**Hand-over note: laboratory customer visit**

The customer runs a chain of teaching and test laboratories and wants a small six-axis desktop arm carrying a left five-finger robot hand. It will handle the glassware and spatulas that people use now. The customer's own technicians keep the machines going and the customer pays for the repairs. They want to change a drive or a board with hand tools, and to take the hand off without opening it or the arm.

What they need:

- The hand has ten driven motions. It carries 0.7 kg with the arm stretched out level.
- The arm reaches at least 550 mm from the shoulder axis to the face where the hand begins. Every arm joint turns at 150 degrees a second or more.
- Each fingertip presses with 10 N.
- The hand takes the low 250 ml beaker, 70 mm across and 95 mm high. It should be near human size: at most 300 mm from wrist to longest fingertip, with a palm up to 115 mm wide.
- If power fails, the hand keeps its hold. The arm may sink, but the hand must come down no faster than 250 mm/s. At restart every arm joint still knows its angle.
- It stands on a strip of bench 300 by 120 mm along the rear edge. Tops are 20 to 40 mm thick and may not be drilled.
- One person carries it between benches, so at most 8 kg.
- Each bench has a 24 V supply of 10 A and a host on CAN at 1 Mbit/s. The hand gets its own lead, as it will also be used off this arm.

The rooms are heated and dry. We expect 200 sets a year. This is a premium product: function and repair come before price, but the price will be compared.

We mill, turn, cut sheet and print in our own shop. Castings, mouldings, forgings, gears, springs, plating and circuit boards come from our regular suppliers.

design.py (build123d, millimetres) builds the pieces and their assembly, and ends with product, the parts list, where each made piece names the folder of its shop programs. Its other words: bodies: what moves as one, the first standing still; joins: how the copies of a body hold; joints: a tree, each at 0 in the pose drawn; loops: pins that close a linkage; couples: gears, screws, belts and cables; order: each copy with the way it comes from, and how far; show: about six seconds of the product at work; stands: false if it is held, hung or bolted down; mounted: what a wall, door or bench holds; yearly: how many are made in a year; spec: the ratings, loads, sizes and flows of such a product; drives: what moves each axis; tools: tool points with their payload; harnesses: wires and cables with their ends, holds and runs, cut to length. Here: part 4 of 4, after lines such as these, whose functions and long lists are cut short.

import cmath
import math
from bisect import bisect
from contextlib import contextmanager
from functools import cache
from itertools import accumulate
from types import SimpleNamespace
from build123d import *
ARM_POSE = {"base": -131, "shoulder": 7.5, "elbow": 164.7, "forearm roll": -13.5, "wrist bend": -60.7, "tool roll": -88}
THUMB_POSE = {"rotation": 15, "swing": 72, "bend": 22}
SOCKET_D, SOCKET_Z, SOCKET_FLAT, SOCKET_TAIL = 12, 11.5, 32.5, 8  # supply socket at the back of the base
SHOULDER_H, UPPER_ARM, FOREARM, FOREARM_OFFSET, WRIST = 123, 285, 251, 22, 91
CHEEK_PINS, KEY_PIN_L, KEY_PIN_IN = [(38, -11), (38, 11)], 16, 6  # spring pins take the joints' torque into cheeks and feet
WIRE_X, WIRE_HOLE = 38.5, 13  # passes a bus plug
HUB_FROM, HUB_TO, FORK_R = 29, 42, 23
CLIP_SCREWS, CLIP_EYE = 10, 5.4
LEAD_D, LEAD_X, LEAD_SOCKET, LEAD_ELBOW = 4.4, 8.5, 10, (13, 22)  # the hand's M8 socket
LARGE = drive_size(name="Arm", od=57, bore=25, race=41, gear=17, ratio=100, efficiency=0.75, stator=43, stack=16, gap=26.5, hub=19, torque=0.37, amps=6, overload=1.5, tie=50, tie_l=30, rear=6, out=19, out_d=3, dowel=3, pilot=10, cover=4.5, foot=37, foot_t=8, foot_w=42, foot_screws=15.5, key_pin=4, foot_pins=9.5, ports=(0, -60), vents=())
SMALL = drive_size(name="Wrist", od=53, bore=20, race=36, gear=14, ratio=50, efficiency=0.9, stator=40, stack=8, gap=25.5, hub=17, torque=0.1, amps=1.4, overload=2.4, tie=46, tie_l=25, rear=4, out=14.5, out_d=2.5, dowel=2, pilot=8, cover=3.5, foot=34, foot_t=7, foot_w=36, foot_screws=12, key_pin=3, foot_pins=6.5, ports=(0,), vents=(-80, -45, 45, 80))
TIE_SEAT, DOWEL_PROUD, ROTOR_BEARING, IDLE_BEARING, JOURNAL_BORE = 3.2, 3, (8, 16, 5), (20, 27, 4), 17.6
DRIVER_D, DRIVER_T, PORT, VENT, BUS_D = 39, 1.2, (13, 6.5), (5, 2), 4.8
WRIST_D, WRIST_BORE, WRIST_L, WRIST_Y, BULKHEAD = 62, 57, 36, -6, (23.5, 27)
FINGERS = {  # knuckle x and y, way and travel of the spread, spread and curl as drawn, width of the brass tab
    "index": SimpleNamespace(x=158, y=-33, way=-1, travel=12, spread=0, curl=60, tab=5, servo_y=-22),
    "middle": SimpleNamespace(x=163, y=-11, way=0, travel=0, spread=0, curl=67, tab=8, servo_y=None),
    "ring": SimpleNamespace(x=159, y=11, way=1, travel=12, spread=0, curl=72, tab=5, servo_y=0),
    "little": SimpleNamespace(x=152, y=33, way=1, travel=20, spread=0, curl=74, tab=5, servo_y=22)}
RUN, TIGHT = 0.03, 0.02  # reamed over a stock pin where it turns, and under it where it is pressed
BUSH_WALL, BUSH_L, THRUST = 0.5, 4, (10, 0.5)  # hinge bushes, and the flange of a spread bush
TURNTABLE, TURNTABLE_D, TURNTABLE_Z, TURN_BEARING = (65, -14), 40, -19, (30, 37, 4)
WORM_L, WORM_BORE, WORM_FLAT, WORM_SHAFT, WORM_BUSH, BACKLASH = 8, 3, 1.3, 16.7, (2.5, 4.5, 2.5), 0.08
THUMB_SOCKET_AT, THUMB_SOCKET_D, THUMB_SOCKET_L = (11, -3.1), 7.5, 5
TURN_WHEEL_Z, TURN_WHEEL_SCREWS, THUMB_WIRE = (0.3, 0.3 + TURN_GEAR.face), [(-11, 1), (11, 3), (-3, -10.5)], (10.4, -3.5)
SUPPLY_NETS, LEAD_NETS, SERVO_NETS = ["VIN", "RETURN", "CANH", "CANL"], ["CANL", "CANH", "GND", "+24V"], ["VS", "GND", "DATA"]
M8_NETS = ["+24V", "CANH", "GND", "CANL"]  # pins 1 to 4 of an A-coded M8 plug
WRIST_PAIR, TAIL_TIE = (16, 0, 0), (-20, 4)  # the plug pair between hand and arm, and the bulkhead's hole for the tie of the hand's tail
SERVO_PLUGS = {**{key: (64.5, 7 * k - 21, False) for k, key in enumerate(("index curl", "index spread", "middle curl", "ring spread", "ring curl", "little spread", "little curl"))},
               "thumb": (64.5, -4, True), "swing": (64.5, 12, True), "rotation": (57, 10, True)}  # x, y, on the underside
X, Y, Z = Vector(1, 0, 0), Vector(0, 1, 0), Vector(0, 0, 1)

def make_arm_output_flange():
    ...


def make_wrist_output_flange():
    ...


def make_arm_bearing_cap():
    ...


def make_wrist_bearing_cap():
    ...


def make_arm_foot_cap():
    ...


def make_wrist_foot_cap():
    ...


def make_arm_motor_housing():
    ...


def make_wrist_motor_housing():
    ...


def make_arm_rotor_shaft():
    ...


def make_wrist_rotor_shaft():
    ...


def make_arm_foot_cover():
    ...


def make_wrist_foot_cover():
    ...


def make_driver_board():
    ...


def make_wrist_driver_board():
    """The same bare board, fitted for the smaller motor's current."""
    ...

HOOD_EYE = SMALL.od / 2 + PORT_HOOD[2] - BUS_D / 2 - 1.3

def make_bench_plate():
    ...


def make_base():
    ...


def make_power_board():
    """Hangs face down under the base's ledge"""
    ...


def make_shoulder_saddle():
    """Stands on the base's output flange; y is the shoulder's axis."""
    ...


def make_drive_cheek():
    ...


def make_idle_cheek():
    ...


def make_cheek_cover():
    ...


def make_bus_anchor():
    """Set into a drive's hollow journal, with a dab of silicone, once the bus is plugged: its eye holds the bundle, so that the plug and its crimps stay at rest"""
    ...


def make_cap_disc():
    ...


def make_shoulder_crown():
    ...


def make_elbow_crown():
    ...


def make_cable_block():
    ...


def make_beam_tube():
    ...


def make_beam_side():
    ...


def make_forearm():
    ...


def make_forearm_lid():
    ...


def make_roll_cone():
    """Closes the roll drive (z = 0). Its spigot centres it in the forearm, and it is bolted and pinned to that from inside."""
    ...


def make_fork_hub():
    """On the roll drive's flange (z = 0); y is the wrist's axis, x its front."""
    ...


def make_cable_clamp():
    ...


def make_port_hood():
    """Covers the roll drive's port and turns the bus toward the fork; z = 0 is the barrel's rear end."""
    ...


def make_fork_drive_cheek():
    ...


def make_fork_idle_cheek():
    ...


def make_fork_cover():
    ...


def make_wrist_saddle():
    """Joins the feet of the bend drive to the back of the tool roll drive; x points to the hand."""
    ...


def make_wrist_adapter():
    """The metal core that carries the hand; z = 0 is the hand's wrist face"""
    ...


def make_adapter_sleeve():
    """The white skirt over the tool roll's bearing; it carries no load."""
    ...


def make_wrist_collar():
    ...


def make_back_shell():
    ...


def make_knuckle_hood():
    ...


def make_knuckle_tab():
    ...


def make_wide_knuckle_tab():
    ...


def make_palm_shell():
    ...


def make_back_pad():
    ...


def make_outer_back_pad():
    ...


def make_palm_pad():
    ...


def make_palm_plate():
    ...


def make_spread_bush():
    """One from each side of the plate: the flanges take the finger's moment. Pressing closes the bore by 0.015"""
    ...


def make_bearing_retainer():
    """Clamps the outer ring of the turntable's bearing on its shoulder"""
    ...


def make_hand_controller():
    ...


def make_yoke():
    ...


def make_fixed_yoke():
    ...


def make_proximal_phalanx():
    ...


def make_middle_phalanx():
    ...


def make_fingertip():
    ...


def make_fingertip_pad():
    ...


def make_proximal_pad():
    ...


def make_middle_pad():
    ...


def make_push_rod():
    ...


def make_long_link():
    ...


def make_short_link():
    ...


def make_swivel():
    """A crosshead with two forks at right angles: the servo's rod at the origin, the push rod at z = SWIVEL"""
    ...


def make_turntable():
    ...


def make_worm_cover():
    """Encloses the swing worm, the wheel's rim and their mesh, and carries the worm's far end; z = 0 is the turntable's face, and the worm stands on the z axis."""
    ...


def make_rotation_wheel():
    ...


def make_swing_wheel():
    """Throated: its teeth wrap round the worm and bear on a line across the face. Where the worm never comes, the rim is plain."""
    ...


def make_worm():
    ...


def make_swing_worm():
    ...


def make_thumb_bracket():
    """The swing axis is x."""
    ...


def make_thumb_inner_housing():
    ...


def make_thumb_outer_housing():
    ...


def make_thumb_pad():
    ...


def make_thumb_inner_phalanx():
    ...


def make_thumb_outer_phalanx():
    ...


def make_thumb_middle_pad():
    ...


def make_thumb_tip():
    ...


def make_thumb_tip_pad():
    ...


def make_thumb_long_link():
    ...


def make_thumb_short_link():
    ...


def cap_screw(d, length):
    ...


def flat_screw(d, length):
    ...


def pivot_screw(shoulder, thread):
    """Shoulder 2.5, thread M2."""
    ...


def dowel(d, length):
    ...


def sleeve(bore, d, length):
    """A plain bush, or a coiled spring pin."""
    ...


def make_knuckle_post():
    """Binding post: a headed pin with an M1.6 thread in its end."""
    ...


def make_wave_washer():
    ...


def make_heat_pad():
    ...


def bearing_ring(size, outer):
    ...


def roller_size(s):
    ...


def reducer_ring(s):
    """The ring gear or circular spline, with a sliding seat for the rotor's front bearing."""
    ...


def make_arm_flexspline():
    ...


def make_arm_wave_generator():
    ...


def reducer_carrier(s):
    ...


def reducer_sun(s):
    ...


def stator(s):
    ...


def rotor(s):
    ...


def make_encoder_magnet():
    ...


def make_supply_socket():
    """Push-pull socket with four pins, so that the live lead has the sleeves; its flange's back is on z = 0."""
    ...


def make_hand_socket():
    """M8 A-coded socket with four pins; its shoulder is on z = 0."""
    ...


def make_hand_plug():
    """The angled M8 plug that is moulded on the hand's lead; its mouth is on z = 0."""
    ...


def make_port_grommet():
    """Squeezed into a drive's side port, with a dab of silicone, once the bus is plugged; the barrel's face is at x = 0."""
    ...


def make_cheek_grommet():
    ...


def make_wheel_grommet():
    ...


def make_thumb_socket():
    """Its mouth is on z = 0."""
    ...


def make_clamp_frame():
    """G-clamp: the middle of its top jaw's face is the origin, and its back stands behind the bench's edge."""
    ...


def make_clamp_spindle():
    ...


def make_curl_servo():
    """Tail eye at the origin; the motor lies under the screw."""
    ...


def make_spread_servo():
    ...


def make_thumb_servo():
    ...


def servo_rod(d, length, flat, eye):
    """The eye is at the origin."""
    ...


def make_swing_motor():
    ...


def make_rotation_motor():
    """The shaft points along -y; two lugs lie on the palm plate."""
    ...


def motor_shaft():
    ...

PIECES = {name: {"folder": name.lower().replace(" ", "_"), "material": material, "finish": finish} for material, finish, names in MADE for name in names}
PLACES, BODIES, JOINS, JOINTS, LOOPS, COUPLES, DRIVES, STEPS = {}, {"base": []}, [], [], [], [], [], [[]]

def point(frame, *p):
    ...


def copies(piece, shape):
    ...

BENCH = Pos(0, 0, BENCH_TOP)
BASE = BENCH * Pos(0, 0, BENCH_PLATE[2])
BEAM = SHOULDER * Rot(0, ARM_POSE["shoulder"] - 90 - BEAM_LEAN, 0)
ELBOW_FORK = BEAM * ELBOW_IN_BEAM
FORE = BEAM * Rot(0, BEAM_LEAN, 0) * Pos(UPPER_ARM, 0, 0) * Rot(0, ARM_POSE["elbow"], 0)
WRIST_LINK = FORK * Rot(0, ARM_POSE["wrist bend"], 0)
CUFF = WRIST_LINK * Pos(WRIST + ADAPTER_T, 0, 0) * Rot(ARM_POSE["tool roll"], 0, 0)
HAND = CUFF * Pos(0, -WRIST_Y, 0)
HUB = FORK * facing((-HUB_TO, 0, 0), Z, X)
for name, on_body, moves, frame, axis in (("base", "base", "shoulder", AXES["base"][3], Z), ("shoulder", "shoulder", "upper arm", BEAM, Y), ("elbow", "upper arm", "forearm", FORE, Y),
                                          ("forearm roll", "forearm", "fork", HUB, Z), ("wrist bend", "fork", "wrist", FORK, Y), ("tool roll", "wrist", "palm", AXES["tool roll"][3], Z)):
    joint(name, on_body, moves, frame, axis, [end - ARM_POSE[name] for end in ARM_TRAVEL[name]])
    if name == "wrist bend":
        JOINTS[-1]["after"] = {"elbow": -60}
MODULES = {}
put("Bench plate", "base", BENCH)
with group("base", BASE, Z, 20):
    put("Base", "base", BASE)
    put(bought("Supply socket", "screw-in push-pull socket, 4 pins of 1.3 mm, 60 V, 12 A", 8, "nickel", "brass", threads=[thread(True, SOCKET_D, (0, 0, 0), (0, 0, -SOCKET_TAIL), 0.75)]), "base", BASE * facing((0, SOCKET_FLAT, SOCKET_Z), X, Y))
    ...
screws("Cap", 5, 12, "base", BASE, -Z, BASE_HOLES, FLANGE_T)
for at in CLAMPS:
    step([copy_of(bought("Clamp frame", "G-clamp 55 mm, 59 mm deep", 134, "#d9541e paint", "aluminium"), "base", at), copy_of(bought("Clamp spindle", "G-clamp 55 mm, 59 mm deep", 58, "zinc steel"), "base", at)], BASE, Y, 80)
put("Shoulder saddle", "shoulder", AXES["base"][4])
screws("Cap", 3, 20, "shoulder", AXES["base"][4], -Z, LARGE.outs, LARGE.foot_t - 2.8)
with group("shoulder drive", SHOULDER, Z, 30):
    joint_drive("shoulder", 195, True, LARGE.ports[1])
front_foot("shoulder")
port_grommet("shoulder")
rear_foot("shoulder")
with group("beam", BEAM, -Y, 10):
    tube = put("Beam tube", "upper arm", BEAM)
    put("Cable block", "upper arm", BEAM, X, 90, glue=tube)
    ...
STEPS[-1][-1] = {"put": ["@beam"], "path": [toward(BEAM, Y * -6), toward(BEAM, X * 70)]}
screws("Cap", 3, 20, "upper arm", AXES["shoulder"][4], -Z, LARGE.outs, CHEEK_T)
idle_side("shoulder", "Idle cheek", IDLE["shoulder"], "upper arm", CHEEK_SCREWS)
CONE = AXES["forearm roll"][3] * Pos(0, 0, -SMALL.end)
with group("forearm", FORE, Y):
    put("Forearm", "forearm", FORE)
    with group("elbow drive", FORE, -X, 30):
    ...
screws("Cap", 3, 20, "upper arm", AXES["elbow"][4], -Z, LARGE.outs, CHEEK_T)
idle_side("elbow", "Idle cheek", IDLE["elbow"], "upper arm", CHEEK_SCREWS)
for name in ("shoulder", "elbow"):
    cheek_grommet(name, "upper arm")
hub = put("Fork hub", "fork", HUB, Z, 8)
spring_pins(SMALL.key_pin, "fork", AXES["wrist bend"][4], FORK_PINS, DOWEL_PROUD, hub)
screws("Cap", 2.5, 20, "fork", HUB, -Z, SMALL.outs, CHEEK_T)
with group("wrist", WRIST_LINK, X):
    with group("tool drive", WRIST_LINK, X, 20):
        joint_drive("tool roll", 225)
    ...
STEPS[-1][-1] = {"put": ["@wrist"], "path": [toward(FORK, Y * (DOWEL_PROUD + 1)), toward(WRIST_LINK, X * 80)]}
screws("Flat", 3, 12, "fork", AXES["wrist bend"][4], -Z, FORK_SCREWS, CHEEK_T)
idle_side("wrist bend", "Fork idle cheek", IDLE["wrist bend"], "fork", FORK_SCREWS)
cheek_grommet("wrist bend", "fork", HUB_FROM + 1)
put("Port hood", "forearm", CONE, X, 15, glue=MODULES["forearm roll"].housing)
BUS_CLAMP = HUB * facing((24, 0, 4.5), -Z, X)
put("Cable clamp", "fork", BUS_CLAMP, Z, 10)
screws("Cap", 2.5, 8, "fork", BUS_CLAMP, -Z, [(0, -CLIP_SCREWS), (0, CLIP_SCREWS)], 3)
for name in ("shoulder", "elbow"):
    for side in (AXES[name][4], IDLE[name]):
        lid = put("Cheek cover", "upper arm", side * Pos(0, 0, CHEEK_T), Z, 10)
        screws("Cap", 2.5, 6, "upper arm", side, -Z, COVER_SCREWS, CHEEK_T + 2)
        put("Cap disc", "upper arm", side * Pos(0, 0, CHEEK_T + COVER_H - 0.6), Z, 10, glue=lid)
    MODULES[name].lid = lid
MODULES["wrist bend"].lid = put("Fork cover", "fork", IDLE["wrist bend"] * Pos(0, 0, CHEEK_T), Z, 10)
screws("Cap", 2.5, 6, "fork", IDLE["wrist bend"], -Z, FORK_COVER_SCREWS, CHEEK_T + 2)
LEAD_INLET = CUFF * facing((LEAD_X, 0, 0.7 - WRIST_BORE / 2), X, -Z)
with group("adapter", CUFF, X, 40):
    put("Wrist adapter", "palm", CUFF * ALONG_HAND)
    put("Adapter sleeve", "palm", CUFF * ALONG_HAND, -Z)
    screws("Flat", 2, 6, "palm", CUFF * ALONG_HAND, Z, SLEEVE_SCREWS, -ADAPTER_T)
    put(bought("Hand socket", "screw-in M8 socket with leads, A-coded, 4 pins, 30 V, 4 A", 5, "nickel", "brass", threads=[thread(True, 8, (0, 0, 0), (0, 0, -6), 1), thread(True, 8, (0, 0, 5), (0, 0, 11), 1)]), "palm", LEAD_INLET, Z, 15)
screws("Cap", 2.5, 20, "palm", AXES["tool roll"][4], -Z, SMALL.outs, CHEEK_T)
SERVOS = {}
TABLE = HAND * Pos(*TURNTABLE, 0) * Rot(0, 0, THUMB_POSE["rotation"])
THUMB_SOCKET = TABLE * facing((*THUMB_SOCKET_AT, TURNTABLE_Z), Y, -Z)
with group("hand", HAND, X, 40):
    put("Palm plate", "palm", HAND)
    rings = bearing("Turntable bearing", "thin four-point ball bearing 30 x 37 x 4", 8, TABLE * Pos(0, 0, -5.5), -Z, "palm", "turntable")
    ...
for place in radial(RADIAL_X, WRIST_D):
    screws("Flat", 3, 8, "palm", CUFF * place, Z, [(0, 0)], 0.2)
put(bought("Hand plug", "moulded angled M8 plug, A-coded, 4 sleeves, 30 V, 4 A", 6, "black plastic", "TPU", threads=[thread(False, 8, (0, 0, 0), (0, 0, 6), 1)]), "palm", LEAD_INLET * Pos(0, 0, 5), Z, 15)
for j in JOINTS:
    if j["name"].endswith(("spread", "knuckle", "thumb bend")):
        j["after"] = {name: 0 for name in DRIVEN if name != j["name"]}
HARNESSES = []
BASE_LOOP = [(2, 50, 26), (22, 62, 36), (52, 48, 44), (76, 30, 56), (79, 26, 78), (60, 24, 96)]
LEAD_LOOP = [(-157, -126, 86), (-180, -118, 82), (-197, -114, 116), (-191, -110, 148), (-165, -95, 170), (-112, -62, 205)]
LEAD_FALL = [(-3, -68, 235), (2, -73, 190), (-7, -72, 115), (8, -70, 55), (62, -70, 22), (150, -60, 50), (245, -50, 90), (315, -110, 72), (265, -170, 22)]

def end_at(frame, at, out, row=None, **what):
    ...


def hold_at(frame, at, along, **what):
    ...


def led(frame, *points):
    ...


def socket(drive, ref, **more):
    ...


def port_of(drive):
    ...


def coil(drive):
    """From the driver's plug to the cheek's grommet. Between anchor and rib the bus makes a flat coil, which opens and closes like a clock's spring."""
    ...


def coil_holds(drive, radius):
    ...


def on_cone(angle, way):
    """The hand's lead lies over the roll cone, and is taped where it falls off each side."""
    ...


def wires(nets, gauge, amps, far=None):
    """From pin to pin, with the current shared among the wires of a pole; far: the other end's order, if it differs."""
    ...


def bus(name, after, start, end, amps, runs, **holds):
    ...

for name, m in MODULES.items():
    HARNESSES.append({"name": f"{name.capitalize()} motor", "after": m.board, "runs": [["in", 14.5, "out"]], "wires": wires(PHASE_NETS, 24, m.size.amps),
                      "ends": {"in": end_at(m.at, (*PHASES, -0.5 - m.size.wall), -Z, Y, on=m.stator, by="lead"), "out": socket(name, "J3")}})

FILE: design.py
HARNESSES.append({"name": "Supply", "after": "Power board-1", "runs": [["in", 11, "out"]], "wires": wires(SUPPLY_NETS, 18, 8),
                  "ends": {"in": end_at(BASE, (0, SOCKET_FLAT - SOCKET_TAIL, SOCKET_Z), -Y, X, on="Supply socket-1", by="solder", pitch=2.4), "out": {"board": "Power board-1", "ref": "J1"}}})
bus("Base link", "Power board-1", {"board": "Power board-1", "ref": "J2"}, socket("base", "J1"), 8, [["in", 13, "out"]])
bus("Base loop", "@base drive", socket("base", "J2"), socket("shoulder", "J2", after="@shoulder drive"), 8, [["in", 7.8, "low"], {"via": ["low", 240, *led(BASE, *BASE_LOOP), "high"], "cover": "braid"}, ["high", 7.8, "out"]],
    low=port_of("base"), high=port_of("shoulder"))
bus("Upper arm", "@elbow idle cheek", socket("shoulder", "J1"), socket("elbow", "J1"), 8,
    [["in", *coil("shoulder")],
     {"via": ["shoulder", 290, *led(BEAM, (WIRE_X, 28, 0), (43, 12, 0), (70, 0, 0), (160, 0, 0), (250, 0, 0)), *led(ELBOW_FORK, (41, 12, 0), (WIRE_X, 28, 0)), "elbow"], "cover": "braid"},
     ["out", *coil("elbow")]],
    **coil_holds("shoulder", LARGE.od / 2), **coil_holds("elbow", LARGE.od / 2))
bus("Forearm", MODULES["forearm roll"].board, socket("elbow", "J2", after="@roll drive"), socket("forearm roll", "J1"), 3,
    [["in", 155, *led(FORE, (31, 22, 0), (36, 10, 1), (62, 3, 7), (88, 0, 15), (108, 0, FOREARM_OFFSET), (135, 0, FOREARM_OFFSET)), "out"]])
bus("Roll loop", MODULES["forearm roll"].board, socket("forearm roll", "J2"), socket("wrist bend", "J1", after="@wrist bend idle cheek"), 2,
    [["in", 5.8, "port", 9, "hood"], {"via": ["hood", 94, *led(MODULES["forearm roll"].at, (34, 6, -37), (35, 24, -35), (34, 29, -22), (32, 18, -11), (30, 0, -7)), "clamp"], "cover": "braid"},
     {"via": ["clamp", 26, *led(HUB, (26, 0, 12), (18, 1, 10.5)), "groove", 26, *led(HUB, (1, 18, 10.5)), "wrist bend"], "cover": "braid"},
     ["out", *coil("wrist bend")]],
    port=port_of("forearm roll"), hood=hold_at(CONE, (HOOD_EYE, 0, PORT[1] + 2.5), Z, by="Port hood-1", after="Port hood-1"),
    clamp=hold_at(BUS_CLAMP, (0, 0, CLIP_EYE), -X, by="Cable clamp-1", after="Cable clamp-1"),
    groove=hold_at(HUB, (10, 7.5, 10.1), Vector(-1, 1).normalized(), by="tape", on="Fork hub-1", after="Fork hub-1"), **coil_holds("wrist bend", FORK_R))
bus("Wrist", MODULES["tool roll"].board, socket("wrist bend", "J2", after="@bend drive"), socket("tool roll", "J1"), 1, [["in", 33, *led(WRIST_LINK, (30, -17, 0), (29, -6, 0)), "out"]])
# Hand and arm part at a latched plug pair: both tails reach out past the wrist face, are joined in the open, and are stowed in the adapter
HARNESSES.append({"name": "Hand inlet", "after": "Hand socket-1", "runs": [["in", 50, *led(CUFF, (8.5, -8, -13), (8.5, -18, -7), (10, -19, 0)), "out"]], "wires": wires(M8_NETS, 22, 2.5),
                  "ends": {"in": end_at(LEAD_INLET, (0, 0, -6), -Z, Y, on="Hand socket-1", by="lead"),
                           "out": end_at(CUFF, WRIST_PAIR, -Y, Z, by="Micro-Fit 2x2", mates="Hand tail.in", body="palm", fitted_in_place=True, after="@hand")}})
HARNESSES.append({"name": "Hand tail", "after": "Hand controller-1", "runs": [["in", 55, *led(CUFF, (14, 18, 3), (10, 13, 13), (12, 4, 17)), "bulkhead", 9.5, "out"]], "wires": wires(M8_NETS, 22, 2.5, LEAD_NETS),
                  "holds": {"bulkhead": hold_at(CUFF, (sum(BULKHEAD) / 2, 3, 14.8), X, tie="Wrist collar-1", after="Wrist collar-1")},
                  "ends": {"in": end_at(CUFF, WRIST_PAIR, Y, Z, by="Micro-Fit 2x2", mates="Hand inlet.out", body="palm", after="@hand"), "out": {"board": "Hand controller-1", "ref": "J1"}}})
HARNESSES.append({
    "name": "Hand lead",
    "ends": {"hand": end_at(LEAD_INLET, (0, -LEAD_ELBOW[1], 5 + LEAD_ELBOW[0]), -Y, on="Hand socket-1", drawn="Hand plug-1", by="M8 4"), "bench": end_at(BENCH, (150, -170, 3), X, by="open")},
    "holds": {"left": on_cone(-30, -1), "right": on_cone(100, 1)},
    "runs": [["hand", 405, *led(BENCH, *LEAD_LOOP), "left", 70, *led(CONE * Rot(0, 0, -35), (27, 0, -24)), "right", 860, *led(BENCH, *LEAD_FALL), "bench"]],
    "cables": [{"kind": "4x0.25 twisted robot cable", "d": LEAD_D, "from": "hand", "to": "bench",
                "cores": [[net, str(k + 1), str(k + 1), colour, 0.05 if "CAN" in net else 2.5] for k, (net, colour) in enumerate(zip(M8_NETS, ("brown", "white", "blue", "black")))]}]})
SERVO_LEADS = {  # where the lead leaves its case, its way out, and the way across it
    "curl": ((4, 0, 3.8), -X, Y), "spread": ((4, 0, 3.3), -X, Y), "thumb": ((4, 3.8, 0), -X, Z), "swing": ((6, 0, -24.6), X, Y), "rotation": ((3.54, 10, 3.54), (1, 0, 0.6), Y)}
SERVO_RUNS = {"index curl": [27], "index spread": [31], "middle curl": [29], "ring spread": [31], "ring curl": [25], "little spread": [25], "little curl": [22], "rotation": [10],
              "swing": [52, *led(HAND, (78, -5, 5), (82, 4, 6), (77, 11, 9))], "thumb": [50, *led(TABLE, (*THUMB_WIRE, 2)), *led(HAND, (76, -19, 9), (81, -10, 11))]}


def servo_end(key):
    case, frame = SERVOS[key]
    return end_at(frame, *SERVO_LEADS[key.split()[-1]], on=case, by="lead")


def servo_lead(name, after, start, plug, socket_number, runs, **holds):
    nets = [f"{SERVO_NETS[0]}{socket_number}", *SERVO_NETS[1:]]
    HARNESSES.append({"name": name, "after": after, "ends": {"servo": start, "plug": plug}, "holds": holds, "runs": runs,  # 0.6 A stalled
                      "wires": [[net, f"servo.{n + 1}", f"plug.{n + 1}", f"AWG30 silicone {colour}", amps] for n, (net, colour, amps) in enumerate(zip(nets, ("red", "black", "white"), (0.6, 0.6, 0.01)))]})


for k, key in enumerate(SERVO_PLUGS, 2):
    start = end_at(THUMB_SOCKET, (0, 0, -THUMB_SOCKET_L), -Z, X, on="Thumb socket-1", by="lead") if key == "thumb" else servo_end(key)
    servo_lead(f"{key.capitalize()} lead", "Hand controller-1", start, {"board": "Hand controller-1", "ref": f"J{k}", "keyed": "one bus: any socket will do"}, k, [["servo", *SERVO_RUNS[key], "plug"]])
servo_lead("Thumb servo lead", SERVOS["thumb"][0], servo_end("thumb"), end_at(THUMB_SOCKET, (0, 0, 0), Z, X, on="Thumb socket-1", by="JST GH 3", after="@thumb"), list(SERVO_PLUGS).index("thumb") + 2,
           [["servo", 14, *led(SERVOS["thumb"][1], (-3, 3.6, 0)), "root"], {"via": ["root", 36, *led(TABLE, (18, -10, -33)), "plug"], "cover": "braid"}],
           root=hold_at(PLACES["Thumb outer housing"][0], (5.2, 0, -11.5), Z, by="glue", on="Thumb outer housing-1"))


def hand_pose(curl, spread, thumb_open):
    fingers = {f"{name} knuckle": curl - f.curl for name, f in FINGERS.items()} if curl is not None else {f"{name} knuckle": 0 for name in FINGERS}
    spreads = {f"{name} spread": spread * f.way * f.travel for name, f in FINGERS.items() if f.way}
    return {**fingers, **spreads, **{f"thumb {key}": thumb_open * (angle - THUMB_POSE[key]) for key, angle in (("swing", 10), ("bend", 2), ("rotation", 0))}}


def arm_pose(*angles):
    return dict(zip(ARM_POSE, angles))


SHOW = [{"move": {**arm_pose(15, 8, -35, 10, 15, 0), **hand_pose(None, 0, 1)}, "seconds": 1},
        {"move": {**arm_pose(45, 20, -70, 13, 35, 60), **hand_pose(2, 1, 1)}, "seconds": 1.3},
        {"move": {**arm_pose(20, 35, -45, 35, 5, 0), **hand_pose(None, 0, 1)}, "seconds": 1.3},
        {"move": {**arm_pose(20, 35, -45, 35, 5, 0), **hand_pose(None, 0, 0)}, "seconds": 0.6},
        {"move": {**arm_pose(-10, 10, -25, 0, 15, 80), **hand_pose(None, 0, 0)}, "seconds": 1},
        {"move": {**arm_pose(0, 0, 0, 0, 0, 0), **hand_pose(None, 0, 0)}, "seconds": 1}]

if __name__ == "__main__":
    assembly = Compound(children=[
        *copies("Bench plate", make_bench_plate()),  # Bench plate
        *copies("Base", make_base()),  # Base
        *copies("Arm motor housing", make_arm_motor_housing()),  # Arm motor housing
        *copies("Arm rotor shaft", make_arm_rotor_shaft()),  # Arm rotor shaft
        *copies("Arm bearing cap", make_arm_bearing_cap()),  # Arm bearing cap
        *copies("Arm output flange", make_arm_output_flange()),  # Arm output flange
        *copies("Driver board", make_driver_board()),  # Driver board
        *copies("Wrist driver board", make_wrist_driver_board()),  # Wrist driver board
        *copies("Shoulder saddle", make_shoulder_saddle()),  # Shoulder saddle
        *copies("Arm foot cap", make_arm_foot_cap()),  # Arm foot cap
        *copies("Arm foot cover", make_arm_foot_cover()),  # Arm foot cover
        *copies("Beam tube", make_beam_tube()),  # Beam tube
        *copies("Cable block", make_cable_block()),  # Cable block
        *copies("Shoulder crown", make_shoulder_crown()),  # Shoulder crown
        *copies("Elbow crown", make_elbow_crown()),  # Elbow crown
        *copies("Beam side", make_beam_side()),  # Beam side
        *copies("Drive cheek", make_drive_cheek()),  # Drive cheek
        *copies("Idle cheek", make_idle_cheek()),  # Idle cheek
        *copies("Forearm", make_forearm()),  # Forearm
        *copies("Wrist motor housing", make_wrist_motor_housing()),  # Wrist motor housing
        *copies("Wrist rotor shaft", make_wrist_rotor_shaft()),  # Wrist rotor shaft
        *copies("Wrist bearing cap", make_wrist_bearing_cap()),  # Wrist bearing cap
        *copies("Wrist output flange", make_wrist_output_flange()),  # Wrist output flange
        *copies("Roll cone", make_roll_cone()),  # Roll cone
        *copies("Forearm lid", make_forearm_lid()),  # Forearm lid
        *copies("Fork hub", make_fork_hub()),  # Fork hub
        *copies("Wrist saddle", make_wrist_saddle()),  # Wrist saddle
        *copies("Wrist foot cap", make_wrist_foot_cap()),  # Wrist foot cap
        *copies("Wrist foot cover", make_wrist_foot_cover()),  # Wrist foot cover
        *copies("Fork drive cheek", make_fork_drive_cheek()),  # Fork drive cheek
        *copies("Fork idle cheek", make_fork_idle_cheek()),  # Fork idle cheek
        *copies("Cable clamp", make_cable_clamp()),  # Cable clamp
        *copies("Port hood", make_port_hood()),  # Port hood
        *copies("Bus anchor", make_bus_anchor()),  # Bus anchor
        *copies("Cheek cover", make_cheek_cover()),  # Cheek cover
        *copies("Cap disc", make_cap_disc()),  # Cap disc
        *copies("Fork cover", make_fork_cover()),  # Fork cover
        *copies("Wrist adapter", make_wrist_adapter()),  # Wrist adapter
        *copies("Adapter sleeve", make_adapter_sleeve()),  # Adapter sleeve
        *copies("Power board", make_power_board()),  # Power board
        *copies("Bearing retainer", make_bearing_retainer()),  # Bearing retainer
        *copies("Worm cover", make_worm_cover()),  # Worm cover
        *copies("Swing worm", make_swing_worm()),  # Swing worm
        *copies("Palm plate", make_palm_plate()),  # Palm plate
        *copies("Turntable", make_turntable()),  # Turntable
        *copies("Worm", make_worm()),  # Worm
        *copies("Swing wheel", make_swing_wheel()),  # Swing wheel
        *copies("Rotation wheel", make_rotation_wheel()),  # Rotation wheel
        *copies("Spread bush", make_spread_bush()),  # Spread bush
        *copies("Fingertip", make_fingertip()),  # Fingertip
        *copies("Fingertip pad", make_fingertip_pad()),  # Fingertip pad
        *copies("Short link", make_short_link()),  # Short link
        *copies("Middle phalanx", make_middle_phalanx()),  # Middle phalanx
        *copies("Long link", make_long_link()),  # Long link
        *copies("Proximal phalanx", make_proximal_phalanx()),  # Proximal phalanx
        *copies("Push rod", make_push_rod()),  # Push rod
        *copies("Swivel", make_swivel()),  # Swivel
        *copies("Yoke", make_yoke()),  # Yoke
        *copies("Middle pad", make_middle_pad()),  # Middle pad
        *copies("Proximal pad", make_proximal_pad()),  # Proximal pad
        *copies("Fixed yoke", make_fixed_yoke()),  # Fixed yoke
        *copies("Hand controller", make_hand_controller()),  # Hand controller
        *copies("Back shell", make_back_shell()),  # Back shell
        *copies("Back pad", make_back_pad()),  # Back pad
        *copies("Outer back pad", make_outer_back_pad()),  # Outer back pad
        *copies("Knuckle hood", make_knuckle_hood()),  # Knuckle hood
        *copies("Knuckle tab", make_knuckle_tab()),  # Knuckle tab
        *copies("Wide knuckle tab", make_wide_knuckle_tab()),  # Wide knuckle tab
        *copies("Palm shell", make_palm_shell()),  # Palm shell
        *copies("Palm pad", make_palm_pad()),  # Palm pad
        *copies("Thumb outer phalanx", make_thumb_outer_phalanx()),  # Thumb outer phalanx
        *copies("Thumb tip", make_thumb_tip()),  # Thumb tip
        *copies("Thumb tip pad", make_thumb_tip_pad()),  # Thumb tip pad
        *copies("Thumb short link", make_thumb_short_link()),  # Thumb short link
        *copies("Thumb long link", make_thumb_long_link()),  # Thumb long link
        *copies("Thumb inner phalanx", make_thumb_inner_phalanx()),  # Thumb inner phalanx
        *copies("Thumb outer housing", make_thumb_outer_housing()),  # Thumb outer housing
        *copies("Thumb bracket", make_thumb_bracket()),  # Thumb bracket
        *copies("Thumb inner housing", make_thumb_inner_housing()),  # Thumb inner housing
        *copies("Thumb pad", make_thumb_pad()),  # Thumb pad
        *copies("Thumb middle pad", make_thumb_middle_pad()),  # Thumb middle pad
        *copies("Wrist collar", make_wrist_collar()),  # Wrist collar
        *copies("Supply socket", make_supply_socket()),  # Supply socket
        *copies("Rotor bearing outer ring", bearing_ring(ROTOR_BEARING, True)),  # Rotor bearing outer ring
        *copies("Rotor bearing inner ring", bearing_ring(ROTOR_BEARING, False)),  # Rotor bearing inner ring
        *copies("Arm stator", stator(LARGE)),  # Arm stator
        *copies("Arm rotor", rotor(LARGE)),  # Arm rotor
        *copies("Encoder magnet", make_encoder_magnet()),  # Encoder magnet
        *copies("Arm reducer ring", reducer_ring(LARGE)),  # Arm reducer ring
        *copies("Arm flexspline", make_arm_flexspline()),  # Arm flexspline
        *copies("Arm wave generator", make_arm_wave_generator()),  # Arm wave generator
        *copies("Wave washer", make_wave_washer()),  # Wave washer
        *copies("Heat pad", make_heat_pad()),  # Heat pad
        *copies("Arm output bearing outer ring", bearing_ring(roller_size(LARGE), True)),  # Arm output bearing outer ring
        *copies("Arm output bearing inner ring", bearing_ring(roller_size(LARGE), False)),  # Arm output bearing inner ring
        *copies("Port grommet", make_port_grommet()),  # Port grommet
        *copies("Clamp frame", make_clamp_frame()),  # Clamp frame
        *copies("Clamp spindle", make_clamp_spindle()),  # Clamp spindle
        *copies("Idle bearing outer ring", bearing_ring(IDLE_BEARING, True)),  # Idle bearing outer ring
        *copies("Idle bearing inner ring", bearing_ring(IDLE_BEARING, False)),  # Idle bearing inner ring
        *copies("Cheek grommet", make_cheek_grommet()),  # Cheek grommet
        *copies("Wrist stator", stator(SMALL)),  # Wrist stator
        *copies("Wrist rotor", rotor(SMALL)),  # Wrist rotor
        *copies("Wrist reducer ring", reducer_ring(SMALL)),  # Wrist reducer ring
        *copies("Wrist reducer carrier", reducer_carrier(SMALL)),  # Wrist reducer carrier
        *copies("Wrist reducer sun", reducer_sun(SMALL)),  # Wrist reducer sun
        *copies("Wrist output bearing outer ring", bearing_ring(roller_size(SMALL), True)),  # Wrist output bearing outer ring
        *copies("Wrist output bearing inner ring", bearing_ring(roller_size(SMALL), False)),  # Wrist output bearing inner ring
        *copies("Turntable bearing outer ring", bearing_ring(TURN_BEARING, True)),  # Turntable bearing outer ring
        *copies("Turntable bearing inner ring", bearing_ring(TURN_BEARING, False)),  # Turntable bearing inner ring
        *copies("Swing motor", make_swing_motor()),  # Swing motor
        *copies("Swing motor shaft", motor_shaft()),  # Swing motor shaft
        *copies("Wheel grommet", make_wheel_grommet()),  # Wheel grommet
        *copies("Thumb socket", make_thumb_socket()),  # Thumb socket
        *copies("Rotation motor", make_rotation_motor()),  # Rotation motor
        *copies("Rotation motor shaft", motor_shaft()),  # Rotation motor shaft
        *copies("Curl servo", make_curl_servo()),  # Curl servo
        *copies("Curl servo rod", servo_rod(4, 28, 4, 2.05)),  # Curl servo rod
        *copies("Spread servo", make_spread_servo()),  # Spread servo
        *copies("Spread servo rod", servo_rod(3, 20, 5.5, 2.55)),  # Spread servo rod
        *copies("Thumb servo", make_thumb_servo()),  # Thumb servo
        *copies("Thumb servo rod", servo_rod(4, 22, 8.5, 2.05)),  # Thumb servo rod
        *copies("Hand socket", make_hand_socket()),  # Hand socket
        *copies("Hand plug", make_hand_plug()),  # Hand plug
        *copies("Knuckle post", make_knuckle_post()),  # Knuckle post
        *copies("Hinge bush 2", sleeve(2 + RUN, 2 + 2 * BUSH_WALL, BUSH_L)),  # Hinge bush 2
        *copies("Hinge bush 2.5", sleeve(2.5 + RUN, 2.5 + 2 * BUSH_WALL, BUSH_L)),  # Hinge bush 2.5
        *copies("Worm bush", sleeve(*WORM_BUSH)),  # Worm bush
        *copies("Spring pin 2x16", sleeve(1, 2, KEY_PIN_L)),  # Spring pin 2x16
        *copies("Spring pin 3x16", sleeve(1.5, 3, KEY_PIN_L)),  # Spring pin 3x16
        *copies("Spring pin 4x16", sleeve(2, 4, KEY_PIN_L)),  # Spring pin 4x16
        *copies("Cap screw M1.6x3", cap_screw(1.6, 3)),  # Cap screw M1.6x3
        *copies("Cap screw M2x4", cap_screw(2, 4)),  # Cap screw M2x4
        *copies("Cap screw M2.5x10", cap_screw(2.5, 10)),  # Cap screw M2.5x10
        *copies("Cap screw M2.5x20", cap_screw(2.5, 20)),  # Cap screw M2.5x20
        *copies("Cap screw M2.5x25", cap_screw(2.5, 25)),  # Cap screw M2.5x25
        *copies("Cap screw M2.5x30", cap_screw(2.5, 30)),  # Cap screw M2.5x30
        *copies("Cap screw M2.5x6", cap_screw(2.5, 6)),  # Cap screw M2.5x6
        *copies("Cap screw M2.5x8", cap_screw(2.5, 8)),  # Cap screw M2.5x8
        *copies("Cap screw M2x10", cap_screw(2, 10)),  # Cap screw M2x10
        *copies("Cap screw M2x16", cap_screw(2, 16)),  # Cap screw M2x16
        *copies("Cap screw M2x5", cap_screw(2, 5)),  # Cap screw M2x5
        *copies("Cap screw M2x6", cap_screw(2, 6)),  # Cap screw M2x6
        *copies("Cap screw M2x8", cap_screw(2, 8)),  # Cap screw M2x8
        *copies("Cap screw M3x10", cap_screw(3, 10)),  # Cap screw M3x10
        *copies("Cap screw M3x12", cap_screw(3, 12)),  # Cap screw M3x12
        *copies("Cap screw M3x20", cap_screw(3, 20)),  # Cap screw M3x20
        *copies("Cap screw M3x8", cap_screw(3, 8)),  # Cap screw M3x8
        *copies("Cap screw M5x12", cap_screw(5, 12)),  # Cap screw M5x12
        *copies("Flat screw M1.6x4", flat_screw(1.6, 4)),  # Flat screw M1.6x4
        *copies("Flat screw M2.5x20", flat_screw(2.5, 20)),  # Flat screw M2.5x20
        *copies("Flat screw M2.5x8", flat_screw(2.5, 8)),  # Flat screw M2.5x8
        *copies("Flat screw M2x6", flat_screw(2, 6)),  # Flat screw M2x6
        *copies("Flat screw M2x8", flat_screw(2, 8)),  # Flat screw M2x8
        *copies("Flat screw M3x10", flat_screw(3, 10)),  # Flat screw M3x10
        *copies("Flat screw M3x12", flat_screw(3, 12)),  # Flat screw M3x12
        *copies("Flat screw M3x8", flat_screw(3, 8)),  # Flat screw M3x8
        *copies("Pin 2x10", dowel(2, 10)),  # Pin 2x10
        *copies("Pin 2x14", dowel(2, 14)),  # Pin 2x14
        *copies("Pin 2x16", dowel(2, 16)),  # Pin 2x16
        *copies("Pin 2x22", dowel(2, 22)),  # Pin 2x22
        *copies("Pin 2x5", dowel(2, 5)),  # Pin 2x5
        *copies("Pin 2x6", dowel(2, 6)),  # Pin 2x6
        *copies("Pin 2x8", dowel(2, 8)),  # Pin 2x8
        *copies("Pin 3x10", dowel(3, 10)),  # Pin 3x10
        *copies("Pin 3x22", dowel(3, 22)),  # Pin 3x22
        *copies("Pivot screw 13.5", pivot_screw(13.5, 4)),  # Pivot screw 13.5
        *copies("Pivot screw 8", pivot_screw(8, 2.4)),  # Pivot screw 8
        *copies("Pivot screw 18.5", pivot_screw(18.5, 2.4)),  # Pivot screw 18.5
        *copies("Pivot screw 4", pivot_screw(4, 3)),  # Pivot screw 4
        *copies("Pivot screw 5", pivot_screw(5, 3)),  # Pivot screw 5
    ])

product = {
    "name": "Five-finger robot hand on a six-axis desktop arm",
    "yearly": 200,
    "pieces": PIECES,
    "bodies": BODIES,
    "joins": JOINS,
    "joints": JOINTS,
    "loops": LOOPS,
    "couples": COUPLES,
    "drives": DRIVES,
    "tools": [{"on": "Palm shell-1", "at": point(HAND, 125, 0, -30), "payload_kg": 0.7}],
    "harnesses": HARNESSES,
    "order": STEPS[0],
    "show": SHOW,
    "stands": False,
    "mounted": ["Bench plate-1", "Clamp spindle-1", "Clamp spindle-2"],
    "spec": {"grams": 6150, "volts": 24},
}
